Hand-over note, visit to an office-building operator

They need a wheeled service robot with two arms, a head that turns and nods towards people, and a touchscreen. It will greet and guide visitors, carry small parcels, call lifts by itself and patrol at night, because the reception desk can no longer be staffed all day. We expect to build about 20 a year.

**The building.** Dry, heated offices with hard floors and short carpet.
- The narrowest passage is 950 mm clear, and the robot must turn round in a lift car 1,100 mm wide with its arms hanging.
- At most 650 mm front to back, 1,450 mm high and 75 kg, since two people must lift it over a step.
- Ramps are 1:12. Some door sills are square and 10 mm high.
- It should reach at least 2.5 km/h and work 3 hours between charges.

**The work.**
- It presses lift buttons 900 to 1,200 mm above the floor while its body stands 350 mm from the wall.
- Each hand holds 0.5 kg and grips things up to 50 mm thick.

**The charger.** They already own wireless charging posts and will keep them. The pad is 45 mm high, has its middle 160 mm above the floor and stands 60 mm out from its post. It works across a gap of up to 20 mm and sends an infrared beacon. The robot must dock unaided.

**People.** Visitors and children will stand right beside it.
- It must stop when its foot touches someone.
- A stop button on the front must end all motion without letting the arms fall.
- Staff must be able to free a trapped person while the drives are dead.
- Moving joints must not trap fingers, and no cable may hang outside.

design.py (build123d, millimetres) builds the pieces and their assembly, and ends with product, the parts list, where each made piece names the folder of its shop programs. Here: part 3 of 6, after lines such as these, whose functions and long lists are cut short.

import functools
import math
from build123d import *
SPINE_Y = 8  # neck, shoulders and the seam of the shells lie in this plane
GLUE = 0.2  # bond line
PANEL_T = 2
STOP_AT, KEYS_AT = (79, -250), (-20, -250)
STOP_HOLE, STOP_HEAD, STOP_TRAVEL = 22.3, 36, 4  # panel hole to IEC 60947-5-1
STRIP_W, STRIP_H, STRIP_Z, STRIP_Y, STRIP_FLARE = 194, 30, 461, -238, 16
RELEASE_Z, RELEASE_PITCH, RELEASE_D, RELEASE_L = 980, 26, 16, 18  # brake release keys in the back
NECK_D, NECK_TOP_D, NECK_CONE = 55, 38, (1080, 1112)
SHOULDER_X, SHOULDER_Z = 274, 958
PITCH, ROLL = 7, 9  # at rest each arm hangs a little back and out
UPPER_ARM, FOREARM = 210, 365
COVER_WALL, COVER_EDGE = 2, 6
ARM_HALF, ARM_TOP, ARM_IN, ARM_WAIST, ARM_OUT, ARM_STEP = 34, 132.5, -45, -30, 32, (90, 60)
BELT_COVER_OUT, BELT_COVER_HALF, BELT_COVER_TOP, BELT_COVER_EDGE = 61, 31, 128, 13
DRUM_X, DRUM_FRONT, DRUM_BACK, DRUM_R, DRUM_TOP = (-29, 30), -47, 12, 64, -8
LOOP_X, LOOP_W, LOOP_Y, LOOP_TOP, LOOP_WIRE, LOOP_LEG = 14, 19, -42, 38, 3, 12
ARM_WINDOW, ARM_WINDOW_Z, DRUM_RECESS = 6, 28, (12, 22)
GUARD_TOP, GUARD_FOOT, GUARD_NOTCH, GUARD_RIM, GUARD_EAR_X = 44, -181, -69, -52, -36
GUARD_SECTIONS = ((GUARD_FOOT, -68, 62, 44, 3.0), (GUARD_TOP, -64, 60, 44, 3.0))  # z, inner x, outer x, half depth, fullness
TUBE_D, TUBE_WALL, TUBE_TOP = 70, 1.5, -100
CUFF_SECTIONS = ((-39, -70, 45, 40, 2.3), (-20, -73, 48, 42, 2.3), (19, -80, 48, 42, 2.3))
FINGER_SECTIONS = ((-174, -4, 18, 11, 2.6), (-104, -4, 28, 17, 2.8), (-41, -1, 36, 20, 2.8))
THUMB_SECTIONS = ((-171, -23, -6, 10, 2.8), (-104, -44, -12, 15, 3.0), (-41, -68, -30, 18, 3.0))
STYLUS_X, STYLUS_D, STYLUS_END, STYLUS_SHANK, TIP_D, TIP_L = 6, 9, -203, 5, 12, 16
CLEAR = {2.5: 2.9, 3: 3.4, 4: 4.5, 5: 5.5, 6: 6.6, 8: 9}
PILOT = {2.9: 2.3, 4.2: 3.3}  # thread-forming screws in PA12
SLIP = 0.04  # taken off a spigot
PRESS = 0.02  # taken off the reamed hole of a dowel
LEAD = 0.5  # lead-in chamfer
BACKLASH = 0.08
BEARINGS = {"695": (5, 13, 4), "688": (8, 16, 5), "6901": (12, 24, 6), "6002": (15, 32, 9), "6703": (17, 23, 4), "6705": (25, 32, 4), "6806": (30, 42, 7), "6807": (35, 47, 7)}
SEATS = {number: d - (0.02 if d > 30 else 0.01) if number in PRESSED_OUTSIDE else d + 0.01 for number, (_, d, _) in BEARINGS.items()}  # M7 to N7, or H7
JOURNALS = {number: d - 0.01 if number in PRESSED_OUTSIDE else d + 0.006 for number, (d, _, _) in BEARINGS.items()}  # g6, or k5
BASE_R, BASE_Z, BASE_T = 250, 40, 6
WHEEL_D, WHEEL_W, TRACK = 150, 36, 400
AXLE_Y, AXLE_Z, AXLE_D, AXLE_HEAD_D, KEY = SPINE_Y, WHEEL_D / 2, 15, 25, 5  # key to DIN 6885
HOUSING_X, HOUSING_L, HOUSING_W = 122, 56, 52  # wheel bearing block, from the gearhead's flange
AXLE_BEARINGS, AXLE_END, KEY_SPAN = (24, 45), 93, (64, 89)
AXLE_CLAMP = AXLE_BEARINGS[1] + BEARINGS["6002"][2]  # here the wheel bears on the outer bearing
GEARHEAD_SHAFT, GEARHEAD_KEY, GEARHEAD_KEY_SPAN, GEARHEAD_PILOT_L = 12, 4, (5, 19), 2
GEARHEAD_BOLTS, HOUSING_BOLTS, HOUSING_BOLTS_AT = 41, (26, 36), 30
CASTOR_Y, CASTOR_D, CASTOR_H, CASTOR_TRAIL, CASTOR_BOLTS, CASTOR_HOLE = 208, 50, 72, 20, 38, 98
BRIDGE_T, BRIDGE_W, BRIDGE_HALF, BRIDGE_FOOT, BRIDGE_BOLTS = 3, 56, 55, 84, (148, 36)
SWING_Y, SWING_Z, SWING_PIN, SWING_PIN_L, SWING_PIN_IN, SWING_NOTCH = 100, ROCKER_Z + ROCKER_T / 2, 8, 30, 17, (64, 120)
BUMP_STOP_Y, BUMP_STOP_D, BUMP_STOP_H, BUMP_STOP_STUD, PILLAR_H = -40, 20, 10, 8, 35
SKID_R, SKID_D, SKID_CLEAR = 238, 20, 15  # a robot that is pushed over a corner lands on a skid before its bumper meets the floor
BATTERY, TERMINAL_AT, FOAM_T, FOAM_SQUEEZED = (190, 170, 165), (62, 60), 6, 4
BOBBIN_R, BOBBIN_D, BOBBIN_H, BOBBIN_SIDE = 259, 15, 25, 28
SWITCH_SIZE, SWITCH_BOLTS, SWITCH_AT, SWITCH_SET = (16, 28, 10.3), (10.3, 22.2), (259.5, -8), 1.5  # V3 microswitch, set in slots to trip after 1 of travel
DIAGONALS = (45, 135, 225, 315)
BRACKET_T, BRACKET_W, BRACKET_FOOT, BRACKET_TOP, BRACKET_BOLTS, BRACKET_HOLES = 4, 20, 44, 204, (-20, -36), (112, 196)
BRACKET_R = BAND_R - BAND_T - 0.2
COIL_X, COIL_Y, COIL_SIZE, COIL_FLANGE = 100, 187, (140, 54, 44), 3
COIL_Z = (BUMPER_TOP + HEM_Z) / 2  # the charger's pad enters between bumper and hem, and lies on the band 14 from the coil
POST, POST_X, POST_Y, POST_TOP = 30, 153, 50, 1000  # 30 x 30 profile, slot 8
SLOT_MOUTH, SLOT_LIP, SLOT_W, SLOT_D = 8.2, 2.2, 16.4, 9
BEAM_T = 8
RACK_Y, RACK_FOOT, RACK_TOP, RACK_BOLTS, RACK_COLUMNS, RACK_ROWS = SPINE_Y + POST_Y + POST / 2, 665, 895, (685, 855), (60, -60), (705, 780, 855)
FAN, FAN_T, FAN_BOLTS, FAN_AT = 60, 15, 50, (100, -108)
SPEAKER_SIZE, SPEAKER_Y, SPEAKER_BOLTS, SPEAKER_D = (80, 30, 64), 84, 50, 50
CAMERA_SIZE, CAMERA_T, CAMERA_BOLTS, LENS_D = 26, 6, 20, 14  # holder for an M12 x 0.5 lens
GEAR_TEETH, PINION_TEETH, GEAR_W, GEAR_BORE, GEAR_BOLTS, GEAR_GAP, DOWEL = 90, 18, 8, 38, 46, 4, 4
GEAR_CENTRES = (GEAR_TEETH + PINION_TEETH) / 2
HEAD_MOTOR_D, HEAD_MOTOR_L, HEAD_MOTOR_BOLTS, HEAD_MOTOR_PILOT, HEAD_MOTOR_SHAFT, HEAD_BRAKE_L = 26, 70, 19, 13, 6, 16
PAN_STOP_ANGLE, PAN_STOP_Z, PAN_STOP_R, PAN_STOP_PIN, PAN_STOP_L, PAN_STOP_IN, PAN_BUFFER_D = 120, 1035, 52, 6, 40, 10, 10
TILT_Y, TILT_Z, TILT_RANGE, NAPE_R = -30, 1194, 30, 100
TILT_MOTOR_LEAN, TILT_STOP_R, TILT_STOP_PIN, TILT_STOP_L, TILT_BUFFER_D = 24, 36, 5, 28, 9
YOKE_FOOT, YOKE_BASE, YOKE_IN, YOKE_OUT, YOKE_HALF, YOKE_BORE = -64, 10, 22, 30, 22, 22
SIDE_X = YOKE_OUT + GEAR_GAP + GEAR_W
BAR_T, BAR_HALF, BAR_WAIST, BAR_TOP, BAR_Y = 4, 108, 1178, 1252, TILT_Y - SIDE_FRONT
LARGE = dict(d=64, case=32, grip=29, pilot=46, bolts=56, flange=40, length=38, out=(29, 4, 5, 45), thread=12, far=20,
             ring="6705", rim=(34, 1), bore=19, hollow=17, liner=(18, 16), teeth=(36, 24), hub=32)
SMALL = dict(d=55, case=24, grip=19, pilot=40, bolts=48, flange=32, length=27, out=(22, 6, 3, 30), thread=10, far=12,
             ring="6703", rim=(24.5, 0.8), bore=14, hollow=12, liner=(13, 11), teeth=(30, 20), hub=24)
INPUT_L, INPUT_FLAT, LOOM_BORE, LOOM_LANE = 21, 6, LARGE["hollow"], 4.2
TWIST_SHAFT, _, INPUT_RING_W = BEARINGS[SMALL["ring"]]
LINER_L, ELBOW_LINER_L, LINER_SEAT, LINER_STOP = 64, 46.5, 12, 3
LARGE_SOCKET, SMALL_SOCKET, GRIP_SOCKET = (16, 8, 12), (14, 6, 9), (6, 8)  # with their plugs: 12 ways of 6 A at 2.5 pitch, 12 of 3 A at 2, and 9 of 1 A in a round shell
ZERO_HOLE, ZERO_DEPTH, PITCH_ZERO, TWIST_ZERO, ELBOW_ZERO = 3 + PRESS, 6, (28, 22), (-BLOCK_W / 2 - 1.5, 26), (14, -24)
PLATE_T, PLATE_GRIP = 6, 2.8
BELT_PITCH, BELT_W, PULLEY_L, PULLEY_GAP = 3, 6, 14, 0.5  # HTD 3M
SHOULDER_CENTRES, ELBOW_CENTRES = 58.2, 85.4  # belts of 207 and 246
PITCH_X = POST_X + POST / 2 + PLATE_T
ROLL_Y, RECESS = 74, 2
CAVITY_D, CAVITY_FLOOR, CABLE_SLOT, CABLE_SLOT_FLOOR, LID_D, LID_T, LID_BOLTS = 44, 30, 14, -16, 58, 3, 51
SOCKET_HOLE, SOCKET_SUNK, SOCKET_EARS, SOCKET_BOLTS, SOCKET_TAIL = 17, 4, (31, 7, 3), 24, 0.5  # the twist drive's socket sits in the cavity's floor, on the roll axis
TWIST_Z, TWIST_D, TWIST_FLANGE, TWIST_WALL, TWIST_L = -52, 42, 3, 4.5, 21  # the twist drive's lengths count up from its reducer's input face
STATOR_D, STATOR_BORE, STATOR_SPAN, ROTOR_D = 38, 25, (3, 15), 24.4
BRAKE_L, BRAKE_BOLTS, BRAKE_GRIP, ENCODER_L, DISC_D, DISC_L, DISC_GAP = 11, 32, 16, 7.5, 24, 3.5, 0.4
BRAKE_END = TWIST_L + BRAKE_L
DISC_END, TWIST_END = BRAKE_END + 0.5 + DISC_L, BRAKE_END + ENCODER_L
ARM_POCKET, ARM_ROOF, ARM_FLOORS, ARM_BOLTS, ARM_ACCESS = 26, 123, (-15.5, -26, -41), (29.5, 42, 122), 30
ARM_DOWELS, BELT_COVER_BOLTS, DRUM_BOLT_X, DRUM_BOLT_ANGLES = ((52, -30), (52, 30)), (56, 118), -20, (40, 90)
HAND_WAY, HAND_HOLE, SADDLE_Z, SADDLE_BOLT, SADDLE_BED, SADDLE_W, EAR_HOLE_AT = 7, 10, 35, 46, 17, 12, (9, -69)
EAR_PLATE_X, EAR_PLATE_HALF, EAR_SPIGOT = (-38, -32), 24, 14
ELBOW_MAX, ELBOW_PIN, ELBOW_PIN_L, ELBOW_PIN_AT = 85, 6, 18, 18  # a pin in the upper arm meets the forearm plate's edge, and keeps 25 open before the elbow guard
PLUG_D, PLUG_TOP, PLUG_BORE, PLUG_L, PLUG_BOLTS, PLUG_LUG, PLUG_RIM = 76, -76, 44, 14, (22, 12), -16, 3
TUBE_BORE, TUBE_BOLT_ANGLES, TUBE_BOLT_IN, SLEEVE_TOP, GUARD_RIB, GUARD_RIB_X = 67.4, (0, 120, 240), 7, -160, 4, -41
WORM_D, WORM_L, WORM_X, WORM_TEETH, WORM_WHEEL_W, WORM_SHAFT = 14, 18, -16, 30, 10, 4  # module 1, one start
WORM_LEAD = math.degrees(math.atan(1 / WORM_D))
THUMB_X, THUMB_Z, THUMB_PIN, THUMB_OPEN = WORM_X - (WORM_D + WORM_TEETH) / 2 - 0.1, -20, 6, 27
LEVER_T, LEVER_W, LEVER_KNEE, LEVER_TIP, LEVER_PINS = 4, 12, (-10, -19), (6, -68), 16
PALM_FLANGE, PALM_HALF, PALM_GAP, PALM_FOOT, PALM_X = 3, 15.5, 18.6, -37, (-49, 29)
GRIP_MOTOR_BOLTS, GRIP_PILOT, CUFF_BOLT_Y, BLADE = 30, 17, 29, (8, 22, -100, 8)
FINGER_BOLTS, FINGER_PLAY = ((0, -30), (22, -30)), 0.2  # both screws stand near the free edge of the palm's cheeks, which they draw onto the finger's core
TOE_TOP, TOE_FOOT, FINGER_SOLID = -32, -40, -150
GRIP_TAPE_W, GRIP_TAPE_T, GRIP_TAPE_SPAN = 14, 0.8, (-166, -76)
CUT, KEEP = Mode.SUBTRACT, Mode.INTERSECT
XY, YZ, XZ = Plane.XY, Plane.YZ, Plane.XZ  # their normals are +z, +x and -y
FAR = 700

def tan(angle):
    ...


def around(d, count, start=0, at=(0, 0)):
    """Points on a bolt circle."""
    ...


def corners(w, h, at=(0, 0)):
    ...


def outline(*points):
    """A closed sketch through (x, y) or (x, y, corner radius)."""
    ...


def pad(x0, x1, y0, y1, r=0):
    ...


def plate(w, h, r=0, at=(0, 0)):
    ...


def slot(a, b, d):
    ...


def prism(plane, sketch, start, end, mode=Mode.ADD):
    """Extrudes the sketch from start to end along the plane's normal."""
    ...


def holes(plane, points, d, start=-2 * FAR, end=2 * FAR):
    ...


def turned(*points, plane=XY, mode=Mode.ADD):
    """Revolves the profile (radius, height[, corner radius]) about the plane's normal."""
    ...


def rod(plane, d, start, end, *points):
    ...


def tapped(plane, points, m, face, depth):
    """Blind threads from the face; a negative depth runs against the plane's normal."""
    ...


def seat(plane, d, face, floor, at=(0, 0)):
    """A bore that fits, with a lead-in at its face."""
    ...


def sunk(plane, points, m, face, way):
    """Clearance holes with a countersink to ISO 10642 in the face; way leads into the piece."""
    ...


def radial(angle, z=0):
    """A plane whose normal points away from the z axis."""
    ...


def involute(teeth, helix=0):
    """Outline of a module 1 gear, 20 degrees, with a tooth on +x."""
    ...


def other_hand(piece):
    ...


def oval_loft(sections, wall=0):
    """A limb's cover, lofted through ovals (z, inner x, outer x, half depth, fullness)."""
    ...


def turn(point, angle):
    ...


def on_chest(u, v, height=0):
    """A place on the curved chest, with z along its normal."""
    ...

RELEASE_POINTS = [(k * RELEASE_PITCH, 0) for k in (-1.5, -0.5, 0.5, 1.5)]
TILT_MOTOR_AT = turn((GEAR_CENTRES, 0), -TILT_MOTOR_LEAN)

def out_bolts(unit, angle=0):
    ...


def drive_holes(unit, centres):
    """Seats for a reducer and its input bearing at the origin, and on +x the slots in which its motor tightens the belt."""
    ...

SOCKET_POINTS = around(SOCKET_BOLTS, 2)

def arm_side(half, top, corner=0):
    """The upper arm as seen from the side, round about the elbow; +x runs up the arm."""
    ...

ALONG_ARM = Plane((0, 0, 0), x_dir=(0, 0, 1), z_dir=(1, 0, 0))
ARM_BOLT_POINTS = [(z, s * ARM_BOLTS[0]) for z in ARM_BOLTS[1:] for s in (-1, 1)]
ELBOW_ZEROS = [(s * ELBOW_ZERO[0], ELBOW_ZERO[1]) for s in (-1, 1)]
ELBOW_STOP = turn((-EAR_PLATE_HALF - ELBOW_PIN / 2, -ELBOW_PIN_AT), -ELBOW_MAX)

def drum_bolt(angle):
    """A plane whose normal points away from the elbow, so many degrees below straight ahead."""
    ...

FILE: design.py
def make_upper_arm():
    """From the elbow. Its front and back are alike, so that it serves both arms."""
    with BuildPart() as part:
        with BuildSketch(ALONG_ARM.offset(ARM_IN)):
            add(arm_side(ARM_HALF, ARM_TOP, 3))
        extrude(amount=ARM_OUT - ARM_IN)
        prism(XZ, outline((ARM_IN, ARM_STEP[0]), (ARM_WAIST, ARM_STEP[1], 12), (ARM_WAIST, -FAR), (ARM_IN, -FAR)), -FAR, FAR, CUT)
        holes(ALONG_ARM, [(0, 0)], 2 * ARM_HALF - 8, ARM_FLOORS[0], FAR)
        for start, floor in zip((0, 34, ARM_STEP[0] + 4), ARM_FLOORS):
            prism(ALONG_ARM, pad(start, ARM_ROOF, -ARM_POCKET, ARM_POCKET, 9) if start else outline((0, -ARM_POCKET), (60, -ARM_POCKET), (60, ARM_POCKET), (0, ARM_POCKET)), floor, FAR, CUT)
        seat(ALONG_ARM, SEATS["6806"], ARM_WAIST, ARM_WAIST + 7.3)
        holes(ALONG_ARM, [(0, 0)], BEARINGS["6806"][1] - 4)
        tapped(ALONG_ARM, ARM_BOLT_POINTS, 3, ARM_OUT, -8)
        holes(ALONG_ARM, ARM_DOWELS, DOWEL - PRESS, ARM_OUT - 8, FAR)
        holes(YZ, ELBOW_ZEROS, ZERO_HOLE, ARM_WAIST, ARM_WAIST + ZERO_DEPTH)
        holes(YZ, [(s * ELBOW_STOP[0], ELBOW_STOP[1]) for s in (-1, 1)], ELBOW_PIN - PRESS, ARM_WAIST, ARM_WAIST + 11)  # the front one takes the stop pin
        holes(XY, [(TWIST_ZERO[0], s * TWIST_ZERO[1]) for s in (-1, 1)], ZERO_HOLE, ARM_TOP - ZERO_DEPTH, FAR)
        seat(XY, SMALL["flange"], ARM_TOP, UPPER_ARM + TWIST_Z - SMALL["length"])
        holes(XY, [(0, 0)], 14, ARM_ROOF, FAR)
        holes(XY, out_bolts(SMALL), CLEAR[3], ARM_ROOF, FAR)
        holes(XY, [(0, 0)], ARM_ACCESS, -FAR, 0)  # lets a driver reach the twist flange
        holes(XZ, [(LOOP_X, ARM_WINDOW_Z)], ARM_WINDOW)  # here a hook guides the hand's lead into the saddle; a button screw closes it
        for angle in (*DRUM_BOLT_ANGLES, 180 - DRUM_BOLT_ANGLES[0]):
            tapped(drum_bolt(angle), [(0, 0)], 3, ARM_HALF, -7)
    return part.part


def make_elbow_plate():
    """Closes the upper arm and carries the elbow drive on its face at z = 0; two dowels line it up with the far bearing."""
    with BuildPart() as part:
        with BuildSketch():
            add(arm_side(ARM_HALF, ARM_TOP, 3))
        extrude(amount=-PLATE_T)
        drive_holes(SMALL, ELBOW_CENTRES)
        holes(XY, ARM_DOWELS, DOWEL + PRESS)
        holes(XY, ARM_BOLT_POINTS, CLEAR[3])
        holes(XY, ARM_BOLT_POINTS, 6, -FAR, -PLATE_GRIP)
        holes(XY, [(x, 0) for x in (*BELT_COVER_BOLTS, SADDLE_BOLT)], 3)
        holes(XY, [(SADDLE_Z, 0)], HAND_HOLE)
    return part.part


def make_lead_saddle():
    """Stands on the elbow plate at z = 0, inside the belt; its channel ends at the mouth of the guard tube."""
    tip, heel, under, top = SMALL["liner"][0] / 2 + 1.5, SMALL["hub"] / 2 + 6, SADDLE_BED - 1.4, SADDLE_BED + 3
    near, far, end = SADDLE_Z - HAND_WAY / 2, SADDLE_Z + HAND_WAY / 2, SADDLE_BOLT + 4
    with BuildPart() as part:
        with BuildSketch(XZ):
            add(outline((tip, under), (heel, under, 3), (heel, 0), (end, 0), (end, 3), (far + 3, 3), (far + 3, top, 2), (tip, top)))
        extrude(amount=SADDLE_W / 2, both=True)
        rod(XY, HAND_HOLE - 0.3, -PLATE_T, 0, (SADDLE_Z, 0))
        prism(XZ, outline((0, SADDLE_BED), (near - 0.3, SADDLE_BED, 8), (near - 0.3, 3), (far + 0.3, 3), (far + 0.3, FAR), (0, FAR)), -HAND_WAY / 2 - 0.3, HAND_WAY / 2 + 0.3, CUT)
        holes(XY, [(SADDLE_Z, 0)], HAND_WAY)
        holes(XY, [(SADDLE_BOLT, 0)], CLEAR[3])
        holes(XY, around(SMALL["bolts"], 1), CLEAR[4], 0, 2)  # room for the tip of a reducer screw
    return part.part


def belt_cover_body(wall):
    with BuildPart() as part:
        with BuildSketch():
            add(arm_side(BELT_COVER_HALF - wall, BELT_COVER_TOP - wall, BELT_COVER_EDGE + 1 - wall))
        extrude(amount=BELT_COVER_OUT - ARM_OUT - PLATE_T - wall)
        fillet(part.edges().group_by(Axis.Z)[-1], BELT_COVER_EDGE - wall)
    return part.part


def make_belt_cover():
    """Its rim is at z = 0."""
    bolts = [(x, 0) for x in BELT_COVER_BOLTS]
    with BuildPart() as room:
        add(belt_cover_body(COVER_WALL))
        holes(XY, bolts, 9)
    with BuildPart() as part:
        add(belt_cover_body(0))
        add(room.part, mode=CUT)
        holes(XY, bolts, CLEAR[3])
        holes(XY, bolts, 6.2, 3, FAR)
    return part.part


def make_elbow_hub():
    """From the reducer's flange at z = 0, through the far bearing, to the forearm plate; the hand's lead runs in its bore."""
    r, face, bore, spigot = JOURNALS["6806"] / 2, ARM_OUT - SMALL["length"], (HAND_WAY + 1) / 2, LINER_STOP - LEAD
    collar, end, inner, outer = face - ARM_WAIST, face - EAR_PLATE_X[1], (SMALL["hollow"] - SLIP) / 2, (EAR_SPIGOT - SLIP) / 2
    with BuildPart() as part:
        turned((bore + LEAD, -spigot), (inner - LEAD, -spigot), (inner, LEAD - spigot), (inner, 0), (r - 0.7, 0), (r - 0.2, LEAD), (r - 0.2, collar - 9), (r, collar - 8), (r, collar), (r + 1.5, collar),
               (r + 1.5, end), (outer, end), (outer, end + 3 - LEAD), (outer - LEAD, end + 3), (bore + LEAD, end + 3), (bore, end + 3 - LEAD), (bore, LEAD - spigot))
        holes(XY, out_bolts(SMALL), CLEAR[3])
    return part.part


LOOP_LEGS = [(LOOP_X + s * LOOP_W / 2, LOOP_Y) for s in (-1, 1)]


def make_left_cable_guide():
    """The pale fitting that fills the crook of the elbow, and shields the hand's lead where it enters the forearm."""
    with BuildPart() as part:
        with BuildSketch(YZ.offset(DRUM_X[0])) as sketch:
            Circle(DRUM_R)
            add(pad(DRUM_FRONT, DRUM_BACK, -FAR, DRUM_TOP), mode=KEEP)
            fillet(sketch.vertices().group_by(Axis.X)[0].sort_by(Axis.Y)[0], 30)
        extrude(amount=DRUM_X[1] - DRUM_X[0])
        fillet([e for side in (0, -1) for e in part.edges().group_by(Axis.X)[side] if e.center().Y < DRUM_BACK - 1 and e.center().Z < DRUM_TOP - 1], 5)
        holes(YZ, [(0, 0)], 2 * ARM_HALF + 0.1)
        prism(drum_bolt(DRUM_BOLT_ANGLES[0]), plate(*DRUM_RECESS, 2, (0, 4)), ARM_HALF + 14, FAR, CUT)
        holes(XY, LOOP_LEGS, LOOP_WIRE + 2 * GLUE, DRUM_TOP - LOOP_LEG, 0)
        for angle in DRUM_BOLT_ANGLES:
            holes(drum_bolt(angle), [(0, 0)], CLEAR[3], 0, FAR)
            holes(drum_bolt(angle), [(0, 0)], 7, ARM_HALF + 14, FAR)
    return part.part


def make_right_cable_guide():
    return other_hand(make_left_cable_guide())


def make_cable_loop():
    """Wire hoop before the window of the upper arm; its feet are at z = 0."""
    half, top = LOOP_W / 2, LOOP_TOP - DRUM_TOP + LOOP_LEG - LOOP_W / 2
    with BuildPart() as part:
        with BuildLine(XZ):
            Line((-half, 0), (-half, top))
            ThreePointArc((-half, top), (0, top + half), (half, top))
            Line((half, top), (half, 0))
        with BuildSketch():
            with Locations((-half, 0)):
                Circle(LOOP_WIRE / 2)
        sweep()
    return part.part


PLUG_POINTS = corners(*PLUG_BOLTS, (0, (PLUG_TOP + TUBE_TOP) / 2))


def make_forearm_plate():
    """Hangs the forearm on the elbow hub."""
    inner, outer = EAR_PLATE_X
    with BuildPart() as part:
        with BuildSketch(YZ.offset(inner)):
            add(outline((-EAR_PLATE_HALF, 0), (-EAR_PLATE_HALF, TUBE_TOP, 3), (EAR_PLATE_HALF, TUBE_TOP, 3), (EAR_PLATE_HALF, 0)))
            Circle(EAR_PLATE_HALF)
        extrude(amount=outer - inner)
        sunk(YZ, PLUG_POINTS, 4, inner, 1)
        seat(YZ, EAR_SPIGOT, outer, inner)
        holes(YZ, out_bolts(SMALL, 90), CLEAR[3])
        holes(YZ, ELBOW_ZEROS, ZERO_HOLE)
        holes(YZ, [EAR_HOLE_AT], HAND_HOLE)
    return part.part


TUBE_SPIGOT, GUARD_BOLT = (TUBE_BORE - 2 * SLIP) / 2, radial(180, TUBE_TOP - TUBE_BOLT_IN)


def make_tube_plug():
    with BuildPart() as part:
        turned((PLUG_BORE / 2, PLUG_TOP), (PLUG_D / 2 - LEAD, PLUG_TOP), (PLUG_D / 2, PLUG_TOP - LEAD), (PLUG_D / 2, TUBE_TOP), (TUBE_SPIGOT, TUBE_TOP), (TUBE_SPIGOT, TUBE_TOP - PLUG_L + 1),
               (TUBE_SPIGOT - 1, TUBE_TOP - PLUG_L), (PLUG_BORE / 2, TUBE_TOP - PLUG_L))
        prism(YZ, pad(-FAR, FAR, TUBE_TOP, 0), -FAR, EAR_PLATE_X[1], CUT)
        prism(YZ, pad(-FAR, FAR, TUBE_TOP + PLUG_RIM, 0), PLUG_LUG, FAR, CUT)
        tapped(YZ, PLUG_POINTS, 4, EAR_PLATE_X[1], 8)
        for angle in TUBE_BOLT_ANGLES:
            tapped(radial(angle, TUBE_TOP - TUBE_BOLT_IN), [(0, 0)], 3, TUBE_SPIGOT, -7)
        tapped(GUARD_BOLT, [(0, 0)], 4, TUBE_SPIGOT, -8)
    return part.part


def make_forearm_tube():
    """Both ends are bored to fit their spigots."""
    with BuildPart() as part:
        with BuildSketch(XY.offset(-FOREARM)):
            Circle(TUBE_D / 2)
            Circle(TUBE_D / 2 - TUBE_WALL, mode=CUT)
        extrude(amount=FOREARM + TUBE_TOP)
        for end, way in ((TUBE_TOP, -1), (-FOREARM, 1)):
            floor, run_out = (end + way * (PLUG_L + more) for more in (1, 3))
            turned((0, end), (TUBE_BORE / 2, end), (TUBE_BORE / 2, floor), (TUBE_D / 2 - TUBE_WALL, run_out), (0, run_out), mode=CUT)
        for angle in TUBE_BOLT_ANGLES:
            holes(radial(angle), [(TUBE_TOP - TUBE_BOLT_IN, 0), (TUBE_BOLT_IN - FOREARM, 0)], CLEAR[3], 0, FAR)
        holes(GUARD_BOLT, [(0, 0)], CLEAR[4], 0, FAR)
    return part.part


def make_elbow_guard():
    """Its sleeve slides on the tube, and one screw goes through into the plug; a rib runs up into the tall ear."""
    with BuildPart() as room:
        add(oval_loft(GUARD_SECTIONS, COVER_WALL))
        prism(XY, plate(FAR, FAR), -FAR, GUARD_FOOT + COVER_WALL, CUT)
        holes(XY, [(0, 0)], TUBE_D + 5, -FAR, SLEEVE_TOP)
        holes(GUARD_BOLT, [(0, 0)], 12, 0, FAR)
        prism(XZ, outline((-FAR, GUARD_FOOT), (0, GUARD_FOOT), (0, TUBE_TOP - 1), (GUARD_RIB_X, TUBE_TOP - 1), (GUARD_RIB_X, GUARD_NOTCH), (-FAR, GUARD_NOTCH)), -GUARD_RIB / 2, GUARD_RIB / 2, CUT)
        prism(XZ, outline((GUARD_RIB_X, GUARD_NOTCH), (GUARD_SECTIONS[1][1] + COVER_WALL + 2, GUARD_TOP), (-FAR, GUARD_TOP), (-FAR, GUARD_NOTCH)), -GUARD_RIB / 2, GUARD_RIB / 2, CUT)
    with BuildPart() as part:
        add(oval_loft(GUARD_SECTIONS))
        prism(XZ, outline((GUARD_EAR_X, FAR), (GUARD_EAR_X, GUARD_NOTCH, 3), (24, GUARD_NOTCH, 30), (66, GUARD_RIM), (66, FAR)), -FAR, FAR, CUT)
        prism(YZ, outline((-50, -FAR), (50, -FAR), (50, GUARD_TOP - 1, 34), (-50, GUARD_TOP - 1, 34)), -FAR, FAR, KEEP)
        add(room.part, mode=CUT)
        holes(XY, [(0, 0)], TUBE_D + 0.6, -FAR, SLEEVE_TOP)
        holes(XY, [(0, 0)], TUBE_D + 0.1, SLEEVE_TOP, TUBE_TOP)
        holes(GUARD_BOLT, [(0, 0)], CLEAR[4], 0, FAR)
        holes(GUARD_BOLT, [(0, 0)], 8, TUBE_D / 2 + 4, FAR)
    return part.part


# ================================================================ Hands
GRIP_MOTOR_POINTS = [(WORM_X, s * GRIP_MOTOR_BOLTS / 2) for s in (-1, 1)]
CUFF_POINTS = [(0, s * CUFF_BOLT_Y) for s in (-1, 1)]


def make_palm():
    """Plugs the forearm tube; thumb and finger stand between its two cheeks."""
    with BuildPart() as part:
        with BuildSketch(XY.offset(-PALM_FLANGE)):
            Circle(TUBE_D / 2)
        extrude(amount=PALM_FLANGE)
        rod(XY, 2 * TUBE_SPIGOT, 0, PLUG_L)
        prism(XY, pad(*PALM_X, -PALM_HALF, PALM_HALF), PALM_FOOT, -PALM_FLANGE)
        prism(XY, plate(FAR, PALM_GAP), PALM_FOOT, -PALM_FLANGE, CUT)
        seat(XY, GRIP_PILOT, PLUG_L, -PALM_FLANGE, (WORM_X, 0))
        prism(XY, pad(-3, 23, -21, 21, 10), 0, FAR, CUT)
        tapped(XY, GRIP_MOTOR_POINTS, 3, PLUG_L, -7)
        tapped(XY, CUFF_POINTS, 3, -PALM_FLANGE, 7)
        holes(XZ, [(THUMB_X, THUMB_Z)], THUMB_PIN - PRESS)
        holes(XZ, FINGER_BOLTS, CLEAR[4], 0, FAR)
        holes(XZ, FINGER_BOLTS, 4, -FAR, 0)
        for angle in TUBE_BOLT_ANGLES:
            tapped(radial(angle, TUBE_BOLT_IN), [(0, 0)], 3, TUBE_SPIGOT, -7)
    return part.part


WORM_HUB_TOP, WORM_SET_Z, WORM_BEVEL = 31, 18, 2.5
WORM_TIP, WORM_ROOT, WORM_FOOT, WORM_JOURNAL = WORM_D / 2 + 1, WORM_D / 2 - 1.25, TOE_TOP - THUMB_Z, JOURNALS["695"] / 2
WORM_BLANK = ((0, WORM_FOOT - 4), (2.2, WORM_FOOT - 4), (WORM_JOURNAL, WORM_FOOT - 3.7), (WORM_JOURNAL, WORM_FOOT), (3.4, WORM_FOOT), (3.4, -WORM_L / 2), (WORM_TIP - WORM_BEVEL, -WORM_L / 2),
              (WORM_TIP, WORM_BEVEL - WORM_L / 2), (WORM_TIP, WORM_L / 2 - WORM_BEVEL), (WORM_TIP - WORM_BEVEL, WORM_L / 2), (WORM_TIP - WORM_BEVEL, WORM_HUB_TOP), (0, WORM_HUB_TOP))


def make_worm():
    """Right-handed; it meshes at z = 0, where a groove lies on +x. The grip thrusts it down on its bearing; a washer on its hub takes a knock the other way."""
    tip, root, half = WORM_TIP, WORM_ROOT, WORM_L / 2
    flank = lambda r: math.pi / 4 + BACKLASH / 2 + (r - WORM_D / 2) * tan(20)
    with BuildPart() as groove:
        with BuildLine() as path:
            Helix(math.pi, math.pi, root)
        with BuildSketch(XZ):
            Polygon((root, -flank(root)), (tip + 0.2, -flank(tip + 0.2)), (tip + 0.2, flank(tip + 0.2)), (root, flank(root)), align=None)
        sweep(path=path.line, is_frenet=True)
    with BuildPart() as part:
        turned(*WORM_BLANK)
        for turn_no in range(-4, 4):
            add(Pos(0, 0, turn_no * math.pi) * groove.part, mode=CUT)
        holes(XY, [(0, 0)], WORM_SHAFT, half + 2, FAR)
        holes(YZ, [(0, WORM_SET_Z)], 3, 0, FAR)
    return part.part


def make_worm_wheel():
    twist = math.degrees(WORM_WHEEL_W * tan(WORM_LEAD) / (WORM_TEETH / 2))
    with BuildPart() as part:
        face = Pos(0, 0, -WORM_WHEEL_W / 2) * Rot(0, 0, -twist / 2) * involute(WORM_TEETH, WORM_LEAD).face()
        add(Solid.extrude_linear_with_rotation(face, (0, 0, 0), (0, 0, WORM_WHEEL_W), twist))
        holes(XY, [(0, 0)], THUMB_PIN + 0.05)
        holes(XY, around(LEVER_PINS, 2, 90), 3 - PRESS)
    return part.part


def make_thumb_lever():
    """One on each side of the worm wheel, from the pivot."""
    with BuildPart() as part:
        with BuildSketch():
            Circle(12)
            add(slot((0, 0), LEVER_KNEE, LEVER_W))
            add(slot(LEVER_KNEE, LEVER_TIP, LEVER_W))
        extrude(amount=LEVER_T)
        holes(XY, [(0, 0)], THUMB_PIN + 0.2)
        holes(XY, around(LEVER_PINS, 2, 90), 3 - PRESS)
    return part.part


def finger_room(sections):
    """The hollow of a finger: two channels beside a web, open at the root."""
    add(oval_loft(sections, COVER_WALL))
    prism(XY, plate(FAR, FAR), -FAR, FINGER_SOLID, CUT)
    prism(XY, plate(FAR, COVER_WALL), -FAR, 0, CUT)


def make_thumb():
    knee, tip = [(THUMB_X + x, THUMB_Z + z) for x, z in (LEVER_KNEE, LEVER_TIP)]
    past, half = (2 * knee[0] - tip[0], 2 * knee[1] - tip[1]), WORM_WHEEL_W / 2 + LEVER_T + GLUE
    with BuildPart() as room:
        finger_room(THUMB_SECTIONS)
        prism(XZ, slot(past, tip, LEVER_W + 2 * GLUE + 2 * COVER_WALL), -half - COVER_WALL, half + COVER_WALL, CUT)
    with BuildPart() as part:
        add(oval_loft(THUMB_SECTIONS))
        fillet(part.edges().sort_by(Axis.Z)[0], 3)
        add(room.part, mode=CUT)
        for side in (-1, 1):
            prism(XZ, slot(past, tip, LEVER_W + 2 * GLUE), *sorted((side * (WORM_WHEEL_W / 2 - GLUE), side * half)), CUT)
    return part.part


def make_finger_core():
    """Its toe carries the worm's thrust bearing."""
    x0, x1, end, t = BLADE
    with BuildPart() as part:
        with BuildSketch(XZ):
            add(outline((WORM_X + 11, -4, 2), (PALM_X[1] - 1, -4, 2), (PALM_X[1] - 1, TOE_FOOT, 2), (WORM_X - 9, TOE_FOOT, 2), (WORM_X - 9, TOE_TOP, 1), (WORM_X + 11, TOE_TOP, 3.5)))
        extrude(amount=(PALM_GAP - FINGER_PLAY) / 2, both=True)
        prism(XZ, outline((x0 - 4, TOE_TOP), (x0 - 4, TOE_FOOT), (x0, TOE_FOOT, 3.5), (x0, end, 4), (x1, end, 4), (x1, TOE_FOOT, 3.5), (x1 + 4, TOE_FOOT), (x1 + 4, TOE_TOP)), -t / 2, t / 2)
        seat(XY, SEATS["695"], TOE_TOP, TOE_TOP - 4, (WORM_X, 0))
        holes(XY, [(WORM_X, 0)], 10)
        holes(XZ, FINGER_BOLTS, CLEAR[4])
    return part.part


def make_finger():
    x0, x1, end, t = BLADE
    socket = lambda more: pad(x0 - more, x1 + more, -t / 2 - more, t / 2 + more)
    with BuildPart() as room:
        finger_room(FINGER_SECTIONS)
        prism(XY, socket(GLUE + COVER_WALL), end - COVER_WALL, 0, CUT)
        prism(XY, plate(COVER_WALL, FAR, 0, ((x0 + x1) / 2, 0)), end - COVER_WALL, 0, CUT)
    with BuildPart() as part:
        add(oval_loft(FINGER_SECTIONS))
        fillet(part.edges().sort_by(Axis.Z)[0], 3)
        add(room.part, mode=CUT)
        prism(XY, socket(GLUE), end, 0, CUT)
        prism(XY, pad(x0 - 4, x1 + 4, -t / 2 - GLUE, t / 2 + GLUE), TOE_FOOT - 4, 0, CUT)
        holes(XY, [(STYLUS_X, 0)], STYLUS_SHANK + 2 * GLUE, -FAR, FINGER_SECTIONS[0][0] + 21)
    return part.part


def make_stylus():
    """Presses lift buttons; its shoulder is at z = 0."""
    r, shank, end = STYLUS_D / 2, STYLUS_SHANK / 2, STYLUS_END - FINGER_SECTIONS[0][0]
    with BuildPart() as part:
        turned((0, end), (r - 1.5, end), (r, end + 1.5), (r, 0), (shank, 0), (shank, 20 - LEAD), (shank - LEAD, 20), (0, 20))
    return part.part


def make_cuff():
    with BuildPart() as room:
        add(oval_loft(CUFF_SECTIONS, COVER_WALL))
        for side in (-1, 1):
            prism(XY, pad(-30, 24, *sorted((side * (CUFF_BOLT_Y - 6), side * FAR))), -PALM_FLANGE - 3, -PALM_FLANGE, CUT)
    with BuildPart() as part:
        add(oval_loft(CUFF_SECTIONS))
        add(room.part, mode=CUT)
        holes(XY, CUFF_POINTS, CLEAR[3])
        prism(YZ, pad(-20, 20, -FAR, THUMB_Z, 6), -FAR, THUMB_X, CUT)  # room for the open thumb
    return part.part


# ================================================================ Bought parts
CAP_HEAD = {2.5: (4.5, 2), 3: (5.5, 2.5), 4: (7, 3), 5: (8.5, 4), 6: (10, 5), 8: (13, 6)}  # head diameter, key


@functools.cache
def screw(name):
    kind, size = name.split()
    d, length = map(float, size.lstrip("M").split("x"))
    r, tip = d / 2, [(0, -length), (0.38 * d, -length), (d / 2, 0.12 * d - length)]
    profile, key, top = {
        "ISO4762": lambda: ([*tip, (r, 0), (CAP_HEAD[d][0] / 2, 0), (CAP_HEAD[d][0] / 2, 0.9 * d), (0.45 * CAP_HEAD[d][0], d), (0, d)], CAP_HEAD[d][1], d),
        "ISO7380": lambda: ([*tip, (r, 0), (0.95 * d, 0), (0.95 * d, 0.08 * d), (0.75 * d, 0.36 * d), (0.4 * d, 0.55 * d), (0, 0.55 * d)], 0.62 * d, 0.55 * d),
        "ISO10642": lambda: ([*tip, (r, -0.62 * d), (1.12 * d, 0), (0, 0)], 0.62 * d, 0),
        "ISO4026": lambda: ([*tip, (r, 0), (0, 0)], d / 2, 0),
        "TAPPING": lambda: ([(0, -length), (0.1 * d, -length), (r, 0.8 * d - length), (r, 0), (0.95 * d, 0), (0.95 * d, 0.48 * d), (0.62 * d, 0.83 * d), (0, 0.83 * d)], 0.6 * d, 0.83 * d)}[kind]()
    with BuildPart() as part:
        turned(*profile)
        with BuildSketch(XY.offset(top)):
            RegularPolygon(key / 2, 6, major_radius=False)
        extrude(amount=-0.44 * d, mode=CUT)
    return part.part


def stack(*steps, bore=0):
    """Round sections (diameter, from, to) along z."""
    with BuildPart() as part:
        for d, start, end in steps:
            rod(XY, d, start, end)
        if bore:
            holes(XY, [(0, 0)], bore)
    return part.part


def dowel(d, length):
    with BuildPart() as part:
        turned((0, 0), (0.4 * d, 0), (d / 2, 0.1 * d), (d / 2, length - 0.1 * d), (0.4 * d, length), (0, length))
    return part.part


def lock_nut(m):
    """ISO 10511."""
    flats, body, height = {3: (5.5, 2.4, 4), 5: (8, 4.7, 6.2)}[m]
    with BuildPart() as part:
        with BuildSketch():
            RegularPolygon(flats / 2, 6, major_radius=False)
        extrude(amount=body)
        rod(XY, 0.9 * flats, body, height)
        holes(XY, [(0, 0)], m)
    return part.part


def grommet(hole, bore, wall):
    """Its groove takes a wall whose top is at z = 0."""
    return stack((hole, -wall, 0), (hole + 2.5, 0, 1.5), (hole + 2, -wall - 1.5, -wall), bore=bore)


def ring(number, outer):
    bore, d, width = BEARINGS[number]
    split = bore + 0.32 * (d - bore)
    return stack((d, 0, width), bore=split + 0.5) if outer else stack((split, 0, width), bore=bore)


def flatted(d, start, end, flat, *more):
    """A motor's shaft, with a flat on +x over the span flat."""
    with BuildPart() as part:
        add(stack((d, start, end), *more))
        prism(XY, pad(d / 2 - 0.5, d, -d, d), *flat, CUT)
    return part.part


def motor_case(steps, room, bolts=(), d=0, depth=0):
    with BuildPart() as part:
        add(stack(*steps))
        add(stack(*room), mode=CUT)
        if bolts:
            holes(XY, bolts, d, *sorted((0, depth)))
    return part.part


def reducer_case(unit):
    """Circular spline and outer ring of the crossed-roller bearing; the input face is at z = 0."""
    with BuildPart() as part:
        add(stack((unit["pilot"] - SLIP, 0.2 - RECESS, 0), (unit["d"], 0, unit["case"]), bore=unit["rim"][0] + 1))
        holes(XY, [(0, 0)], unit["flange"] + 0.1, 8, FAR)
        holes(XY, around(unit["bolts"], 6), CLEAR[3])
        holes(XY, around(unit["bolts"], 6), 6, unit["grip"], FAR)
    return part.part


def reducer_output(unit):
    shaft, ring_d, _ = BEARINGS[unit["ring"]]
    with BuildPart() as part:
        add(stack((unit["flange"] - SLIP, 8.1, unit["length"]), bore=unit["hollow"]))
        for d, floor in ((ring_d, unit["far"] + INPUT_RING_W), (shaft + 3, unit["far"] + INPUT_RING_W + LEAD), (unit["liner"][0], unit["length"] - LINER_STOP)):
            holes(XY, [(0, 0)], d, 0, floor)
        holes(XY, out_bolts(unit), unit["out"][2], unit["length"] - unit["thread"], FAR)
    return part.part


def input_shaft(unit):
    return BEARINGS[unit["ring"]][0]


def input_collar(unit):
    """The height at which the near input bearing, whose flange lies in the reducer's seat, meets the shaft's collar."""
    return unit["rim"][1] - RECESS


def wave_generator(unit, length=INPUT_L, flat=INPUT_FLAT, journal=PLATE_T):
    """On its hollow shaft, between two bearings; the shaft stands so far out of the input face, and ends in a flat on +x."""
    d, collar = input_shaft(unit), input_collar(unit)
    with BuildPart() as part:
        add(stack((d, -length, unit["far"] + INPUT_RING_W), (JOURNALS[unit["ring"]], -journal, collar), (d + 1.8, collar, unit["far"] - 0.1), (unit["rim"][0] + 0.9, 0.5, 8)))
        edges = part.edges().sort_by(Axis.Z)
        chamfer([edges[0], edges[-1]], 0.3)
        holes(XY, [(0, 0)], unit["bore"])
        prism(XY, pad(d / 2 - 0.5, d, -d, d), -length, flat - length, CUT)
    return part.part


def far_bearing(unit):
    shaft, d, width = BEARINGS[unit["ring"]]
    return stack((d, unit["far"], unit["far"] + width), bore=shaft + 0.1)


def flanged_ring(unit):
    (shaft, d, width), (rim, rim_w) = BEARINGS[unit["ring"]], unit["rim"]
    return stack((d, 0, width), (rim, width - rim_w, width), bore=shaft + 2.8)


def twist_brake():
    """Three of its six holes take screws, and one the leads of stator and coil."""
    with BuildPart() as part:
        add(stack((STATOR_D, -BRAKE_END, -TWIST_L), bore=TWIST_SHAFT + 4))
        holes(XY, [(0, 0)], 28, -TWIST_L - 3.1, -TWIST_L - 1.4)
        holes(XY, around(BRAKE_BOLTS, 6), CLEAR[2.5])
    return part.part


def twist_brake_disc():
    """Its hub is keyed by the shaft's flat, and lies between the end of the flat and the encoder disc."""
    with BuildPart() as part:
        add(stack((TWIST_SHAFT + 3, DISC_L - DISC_END, -TWIST_L - 0.5), (27, -TWIST_L - 3, -TWIST_L - 1.5)))
        with BuildSketch() as bore:
            Circle((TWIST_SHAFT + SLIP) / 2)
            add(pad((TWIST_SHAFT + SLIP) / 2 - 0.5, TWIST_SHAFT, -TWIST_SHAFT, TWIST_SHAFT), mode=CUT)
        extrude(bore.sketch, -FAR, mode=CUT)
    return part.part


def twist_encoder():
    """A cap with the read head and the board on which the drive's leads meet the tail of its socket."""
    with BuildPart() as part:
        add(stack((STATOR_D, -TWIST_END, -BRAKE_END), bore=SMALL["liner"][0] + 2))
        holes(XY, [(0, 0)], DISC_D + 1.5, -DISC_END - DISC_GAP, 0)
        holes(XY, around(BRAKE_BOLTS, 3), CLEAR[2.5])
        holes(XY, around(BRAKE_BOLTS, 3), 5, -FAR, -TWIST_L - BRAKE_GRIP)
    return part.part


def twist_encoder_disc():
    with BuildPart() as part:
        add(stack((DISC_D, -DISC_L / 2, DISC_L / 2), bore=TWIST_SHAFT))
        holes(YZ, [(0, 0)], 2, 0, FAR)
    return part.part


def pulley(teeth, bore, hub):
    d = teeth * BELT_PITCH / math.pi - 0.76
    with BuildPart() as part:
        with BuildSketch(XY.offset(1)):
            Circle(d / 2)
            with PolarLocations(d / 2 - 0.3, teeth):
                Circle(0.95, mode=CUT)
        extrude(amount=BELT_W + 1)
        add(stack((d + 4, 0, 1), (d - 4, 1, BELT_W + 2), (d + 4, BELT_W + 2, BELT_W + 3), (hub, BELT_W + 3, PULLEY_L)))
        holes(XY, [(0, 0)], bore)
        holes(YZ, [(0, PULLEY_SET)], 3, 0, FAR)
    return part.part


def belt(unit, centres):
    """Its back; the teeth lie in the pulleys' grooves."""
    large, small = (teeth * BELT_PITCH / math.pi / 2 - 0.36 for teeth in unit["teeth"])
    angle = math.degrees(math.acos((large - small) / centres))
    with BuildPart() as part:
        with BuildSketch(XY.offset(-PLATE_T - PULLEY_GAP - 1.5)):
            for more, mode in ((1.2, Mode.ADD), (0, CUT)):
                a, b = turn((large + more, 0), angle), turn((small + more, 0), angle)
                with BuildLine():
                    ThreePointArc(a, (-large - more, 0), (a[0], -a[1]))
                    Line((a[0], -a[1]), (centres + b[0], -b[1]))
                    ThreePointArc((centres + b[0], -b[1]), (centres + small + more, 0), (centres + b[0], b[1]))
                    Line((centres + b[0], b[1]), a)
                make_face(mode=mode)
        extrude(amount=-BELT_W)
    return part.part


def wheel_gearhead():
    with BuildPart() as part:
        prism(XY, plate(HOUSING_W, HOUSING_W, 4), -6, 0)
        add(stack((BEARINGS["6002"][1] - 2 * SLIP, 0, GEARHEAD_PILOT_L), (42, -48, -6)))
        holes(XY, [(0, 0)], GEARHEAD_SHAFT + 0.1, -10, FAR)
        holes(XY, corners(GEARHEAD_BOLTS, GEARHEAD_BOLTS), CLEAR[4])
    return part.part


def gearhead_shaft():
    """With its key."""
    start, end = GEARHEAD_KEY_SPAN
    with BuildPart() as part:
        rod(XY, GEARHEAD_SHAFT - SLIP / 2, -9.9, end + LEAD)
        prism(YZ, slot((0, start + GEARHEAD_KEY / 2), (0, end - GEARHEAD_KEY / 2), GEARHEAD_KEY - SLIP / 2), 0, GEARHEAD_SHAFT / 2 + 1.5)
    return part.part


WHEEL_SPAN = (TRACK / 2 - WHEEL_W / 2 - HOUSING_X, TRACK / 2 + WHEEL_W / 2 - HOUSING_X)

def wheel_hub():
    start, end, rim = *WHEEL_SPAN, WHEEL_D / 2 - 12
    with BuildPart() as part:
        turned((AXLE_D / 2, AXLE_CLAMP), (10, AXLE_CLAMP), (10, start), (17, start), (17, start + 14), (rim - 5, start + 14), (rim - 5, start), (rim, start), (rim, end), (rim - 5, end),
               (rim - 5, end - 14), (17, end - 14), (17, AXLE_END + 0.5), (AXLE_D / 2, AXLE_END + 0.5))
        prism(XY, pad(0, AXLE_D / 2 + 2.3, -KEY / 2, KEY / 2), 0, FAR, CUT)
        holes(XY, around(74, 6), 22)
    return part.part


def tyre():
    with BuildPart() as part:
        turned((WHEEL_D / 2 - 12, WHEEL_SPAN[0]), (WHEEL_D / 2, WHEEL_SPAN[0], 7), (WHEEL_D / 2, WHEEL_SPAN[1], 7), (WHEEL_D / 2 - 12, WHEEL_SPAN[1]))
    return part.part


def axle_key():
    with BuildPart() as part:
        prism(YZ, slot((0, KEY_SPAN[0] + KEY / 2), (0, KEY_SPAN[1] - KEY / 2), KEY), AXLE_D / 2 - 3, AXLE_D / 2 + 2)
    return part.part


def castor_plate():
    with BuildPart() as part:
        prism(XY, plate(50, 50, 5), CASTOR_H - 3, CASTOR_H)
        rod(XY, 38, CASTOR_H - 10, CASTOR_H - 3)
        holes(XY, [(0, 0)], 12.1, 0, CASTOR_H - 3)
        holes(XY, corners(CASTOR_BOLTS, CASTOR_BOLTS), CLEAR[5])
    return part.part


def castor_fork():
    top, axle = CASTOR_H - 10.1, (CASTOR_TRAIL, CASTOR_D / 2)
    with BuildPart() as part:
        add(stack((12, top, CASTOR_H - 3.1), (38, top - 3, top)))
        for side in (-1, 1):
            prism(YZ, outline((-12, top - 1), (14, top - 1), (axle[0] + 9, axle[1] - 8, 5), (axle[0] - 9, axle[1] - 8, 5)), *sorted((side * 11, side * 13.5)))
        rod(YZ, 6, -13.5, 13.5, axle)
    return part.part


def castor_wheel():
    with BuildPart() as part:
        turned((3.05, -10.9), (8, -10.9), (8, -10), (CASTOR_D / 2, -10, 4), (CASTOR_D / 2, 10, 4), (8, 10), (8, 10.9), (3.05, 10.9))
    return part.part


def boxed(size, r, *more, bolts=(), d=0):
    """A case that stands on z = 0, with further blocks (sketch, from, to) and fixing holes."""
    with BuildPart() as part:
        prism(XY, plate(*size[:2], r), 0, size[2])
        for sketch, start, end in more:
            prism(XY, sketch, start, end)
        if bolts:
            holes(XY, bolts, d)
    return part.part


def motor_socket(size):
    """A rib keys its plug."""
    return boxed(size, 1, (plate(2, 3, 0, (-size[0] / 2, 0)), 2, size[2]))


def panel_socket():
    """Its ears bear on the wall in which it is sunk."""
    with BuildPart() as part:
        add(motor_socket(SMALL_SOCKET))
        prism(XY, plate(*SOCKET_EARS[:2], 2), SOCKET_SUNK, SOCKET_SUNK + SOCKET_EARS[2])
        holes(XY, SOCKET_POINTS, CLEAR[3])
    return part.part


def battery():
    with BuildPart() as part:
        prism(XY, plate(*BATTERY[:2], 8), 0, BATTERY[2])
        fillet(part.edges().group_by(Axis.Z)[-1], 4)
        prism(XY, plate(36, 20, 3, TERMINAL_AT), BATTERY[2], BATTERY[2] + 12)
    return part.part


def charging_coil():
    """The potted coil stands out from a flange with two ears."""
    ears = [(pad(x - BRACKET_W / 2, x + BRACKET_W / 2, COIL_Z - BRACKET_HOLES[1] - 8, COIL_Z - BRACKET_HOLES[0] + 8, 4), 0, COIL_FLANGE) for x in (-COIL_X, COIL_X)]
    return boxed(COIL_SIZE, 6, (plate(2 * COIL_X, COIL_SIZE[1]), 0, COIL_FLANGE), *ears, bolts=COIL_POINTS, d=CLEAR[4])


def skid():
    """Hangs under z = 0."""
    foot = SKID_CLEAR + BRIDGE_T - BASE_Z
    with BuildPart() as part:
        turned((0, foot), (SKID_D / 2, foot, 6), (SKID_D / 2, 0), (2.5, 0), (2.5, 8), (0, 8))
    return part.part


def stop_pillar():
    with BuildPart() as part:
        with BuildSketch():
            RegularPolygon(4, 6, major_radius=False)
        extrude(amount=PILLAR_H)
        rod(XY, 5, -BUMP_STOP_STUD, 0)
        holes(XY, [(0, 0)], 5, PILLAR_H - BUMP_STOP_STUD - 2, FAR)
    return part.part


def release_keys():
    """Each key lies sunk in the bezel, whose back is at z = 0."""
    with BuildPart() as part:
        prism(XY, plate(4 * RELEASE_PITCH, RELEASE_PITCH, 6), 0, 4)
        rod(XY, RELEASE_D, -RELEASE_L, 0, *RELEASE_POINTS)
        holes(XY, RELEASE_POINTS, RELEASE_D, 1, FAR)
        rod(XY, RELEASE_D - 3, 0, 2.5, *RELEASE_POINTS)
    return part.part


def rubber_mount():
    with BuildPart() as part:
        add(stack((BOBBIN_D, 0, BOBBIN_H), (4, BOBBIN_H, BOBBIN_H + 8)))
        holes(XY, [(0, 0)], 4, 0, 6)
    return part.part


def slot_nut():
    with BuildPart() as part:
        prism(XY, plate(16, 12.6), -6.4, -SLOT_LIP)
        prism(XY, plate(16, SLOT_MOUTH - 0.3), -SLOT_LIP, -0.6)
        holes(XY, [(0, 0)], 5)
    return part.part


def fan():
    with BuildPart() as part:
        prism(XY, plate(FAN, FAN, 4), 0, FAN_T)
        holes(XY, [(0, 0)], FAN - 3)
        rod(XY, 26, 0, FAN_T)
        for k in range(7):
            prism(XY, slot(turn((10, 0), 360 * k / 7), turn((FAN / 2 - 4, 0), 360 * k / 7 + 25), 2), 2, FAN_T - 2)
        for z in (0, FAN_T - 1):
            for d in (36, 48):
                add(stack((d, z, z + 1), bore=d - 3))
            for bar in (plate(FAN, 2), plate(2, FAN)):
                prism(XY, bar, z, z + 1)
        holes(XY, corners(FAN_BOLTS, FAN_BOLTS), PILOT[4.2])
    return part.part


def speaker():
    """Hangs below z = 0 and faces +y."""
    w, t, h = SPEAKER_SIZE
    with BuildPart() as part:
        prism(XY, plate(w, t, 4), -h, 0)
        turned((0, t / 2 - 8), (6, t / 2 - 8), (SPEAKER_D / 2, t / 2), (0, t / 2), plane=Plane((0, 0, -h / 2), z_dir=(0, 1, 0)), mode=CUT)
        holes(XY, [(s * SPEAKER_BOLTS / 2, 0) for s in (-1, 1)], 4, -9, 0)
    return part.part


def board_camera():
    """Its lens passes a hole at z = 0."""
    r, length = LENS_D / 2 - 0.05, 22
    with BuildPart() as part:
        prism(XY, plate(CAMERA_SIZE, CAMERA_SIZE, 2), -CAMERA_T, 0)
        turned((0, 0), (r, 0), (r, length - 1), (r - 1, length), (4, length), (3, length - 1.5), (0, length - 1))
        holes(XY, corners(CAMERA_BOLTS, CAMERA_BOLTS)[::2], CLEAR[2.5])
    return part.part


def stop_mushroom():
    with BuildPart() as part:
        turned((0, -5), (5.95, -5), (5.95, 13), (STOP_HEAD / 2, 13), (STOP_HEAD / 2, 21, 4), (8, 25, 20), (0, 25))
    return part.part


def grip_gearmotor():
    with BuildPart() as part:
        prism(XY, plate(22, GRIP_MOTOR_BOLTS + 8, 4), 0, 3)
        add(stack((GRIP_PILOT - SLIP, -2, 0), (22, 3, 68)))
        holes(XY, [(0, 0)], WORM_SHAFT + 0.1, -FAR, 10)
        holes(XY, [(0, s * GRIP_MOTOR_BOLTS / 2) for s in (-1, 1)], CLEAR[3])
    return part.part


def grip_tape(sections, side):
    """On the face of a finger (side 0) or thumb (-1) that grips."""
    with BuildPart() as part:
        add(oval_loft(sections, -GRIP_TAPE_T - 0.1))
        add(oval_loft(sections, -0.1), mode=CUT)
        prism(XY, plate(FAR, GRIP_TAPE_W), *GRIP_TAPE_SPAN, KEEP)
    return part.solids().sort_by(Axis.X)[side]


def stylus_tip():
    with BuildPart() as part:
        turned((0, -5), (TIP_D / 2, -5, 5), (TIP_D / 2, TIP_L - 5), (STYLUS_D / 2, TIP_L - 5), (STYLUS_D / 2, 0), (0, 0))
    return part.part


# ================================================================ Places
def mirrored(place, own="y"):
    """The same place on the robot's right, for a piece that is symmetric along its own axis of that name."""
    p = Plane(place)
    origin, x_dir, z_dir = (Vector(-v.X, v.Y, v.Z) for v in (p.origin, p.x_dir, p.z_dir))
    return Plane(origin, x_dir=-x_dir if own == "x" else x_dir, z_dir=-z_dir if own == "z" else z_dir).location


def both(frame, places=(Location(),), own="y"):
    """Places in a frame of the left side, then their like on the right."""
    return [frame * p for p in places] + [mirrored(frame * p, own) for p in places]


def twins(frame, places=(Location(),)):
    """Places in a unit that is built once and fitted on either side."""
    return [f * p for f in (frame, mirrored(frame)) for p in places]


def on(plane, points, height=0, way=1):
    """Places on a plane, with z along its normal or, with way -1, against it."""
    return [plane.location * Pos(x, y, height) * Rot(0 if way > 0 else 180, 0, 0) for x, y in points]


def frame_at(origin, x_dir, z_dir):
    return Plane(origin, x_dir=x_dir, z_dir=z_dir).location


HERE, ORIGIN, OVER, SIDEWAYS = [Location()], [(0, 0)], Rot(180, 0, 0), Rot(0, 90, 0)
FORK = Pos(SHOULDER_X, SPINE_Y, SHOULDER_Z) * Rot(PITCH, 0, 0)
ARM = FORK * Rot(0, -ROLL, 0)
ELBOW = ARM * Pos(0, 0, -UPPER_ARM)
HAND = ELBOW * Pos(0, 0, -FOREARM)
# each drive: from the reducer's input face, or the wheel gearhead's flange, z toward its output, x toward its motor if that stands beside it
PITCH_DRIVE = frame_at((PITCH_X, SPINE_Y, SHOULDER_Z), (0, 0, -1), (1, 0, 0))
ROLL_DRIVE = FORK * frame_at((0, ROLL_Y, 0), (0, 0, 1), (0, -1, 0))
TWIST_DRIVE = ARM * frame_at((0, 0, TWIST_Z), (1, 0, 0), (0, 0, -1))
ELBOW_DRIVE = ELBOW * frame_at((ARM_OUT, 0, 0), (0, 0, 1), (-1, 0, 0))
WHEEL_DRIVE = frame_at((HOUSING_X, AXLE_Y, AXLE_Z), (0, 0, 1), (1, 0, 0))
NECK = Pos(0, SPINE_Y, 0)
YOKE, TILT = Pos(0, SPINE_Y, TILT_Z), Pos(0, TILT_Y, TILT_Z)
PAN_MOTOR = Pos(GEAR_CENTRES, SPINE_Y, POST_TOP)
PAN_STOP = NECK * radial(PAN_STOP_ANGLE, PAN_STOP_Z).location * Pos(0, 0, NECK_D / 2 - PAN_STOP_IN)
PRONG = TILT * frame_at((YOKE_IN, 0, 0), (0, 0, 1), (1, 0, 0))
TILT_MOTOR = PRONG * Pos(*TILT_MOTOR_AT)
TILT_SHAFT = TILT_MOTOR * Rot(0, 0, -TILT_MOTOR_LEAN)
HEAD_SIDE = TILT * frame_at((SIDE_X, 0, 0), (0, -1, 0), (1, 0, 0))
BAR = XZ.offset(-BAR_Y)
STRIP = frame_at((0, STRIP_Y, STRIP_Z), (1, 0, 0), (0, -1, 0))
STOP = on_chest(*STOP_AT, GLUE + PANEL_T)
WORM = Pos(WORM_X, 0, THUMB_Z) * Rot(0, 0, 180)
PIVOT = Pos(THUMB_X, 0, THUMB_Z) * XZ.location
CASTORS = [Pos(0, -CASTOR_Y, 0), Pos(0, CASTOR_Y, 0)]
CASTOR_AXLE = Pos(0, CASTOR_TRAIL, CASTOR_D / 2) * SIDEWAYS
PULLEY = Pos(0, 0, -PLATE_T - PULLEY_GAP) * OVER
PULLEY_SET = BELT_W + 5.5
PINION = Pos(0, 0, BEAM_T + GEAR_GAP - 0.5) * Rot(0, 0, 180 / PINION_TEETH)
QUARTERS = [Rot(0, 0, a) for a in DIAGONALS]
SWITCHES = [q * Pos(*SWITCH_AT, BASE_Z) for q in QUARTERS]
UPRIGHTS = [q * Pos(BRACKET_R, 0, 0) for q in QUARTERS] + [Pos(s * COIL_X, COIL_Y, 0) * Rot(0, 0, 90) for s in (1, -1)]
COIL = frame_at((0, COIL_Y, COIL_Z), (1, 0, 0), (0, 1, 0))
COIL_POINTS = [(x, COIL_Z - z) for x in (-COIL_X, COIL_X) for z in BRACKET_HOLES]
SWING = frame_at((0, SWING_Y, SWING_Z), (0, 0, 1), (1, 0, 0))
SHOULDER_RING, ELBOW_RING = (Pos(0, 0, input_collar(unit) - INPUT_RING_W) for unit in (LARGE, SMALL))
TWIST_RING = Pos(0, 0, TWIST_WALL - TWIST_L + SMALL["rim"][1] - INPUT_RING_W)
TWIST_DISC = Pos(0, 0, DISC_L / 2 - DISC_END)
# sockets on the motors, z toward the plug
SHOULDER_SOCKET = frame_at((SHOULDER_CENTRES, 21.5, 10), (1, 0, 0), (0, 1, 0))
ELBOW_SOCKET = frame_at((ELBOW_CENTRES + 16, 0, ARM_OUT), (0, 0, 1), (1, 0, 0))
TILT_SOCKET = frame_at((-HEAD_MOTOR_D / 2, 0, -YOKE_IN), (0, 0, 1), (-1, 0, 0))
TWIST_SOCKET = ARM * XZ.offset(-CAVITY_FLOOR - SOCKET_SUNK).location  # this one in the shoulder block, facing along the roll axis
RACK = Plane((0, RACK_Y, 0), x_dir=(-1, 0, 0), z_dir=(0, 1, 0))
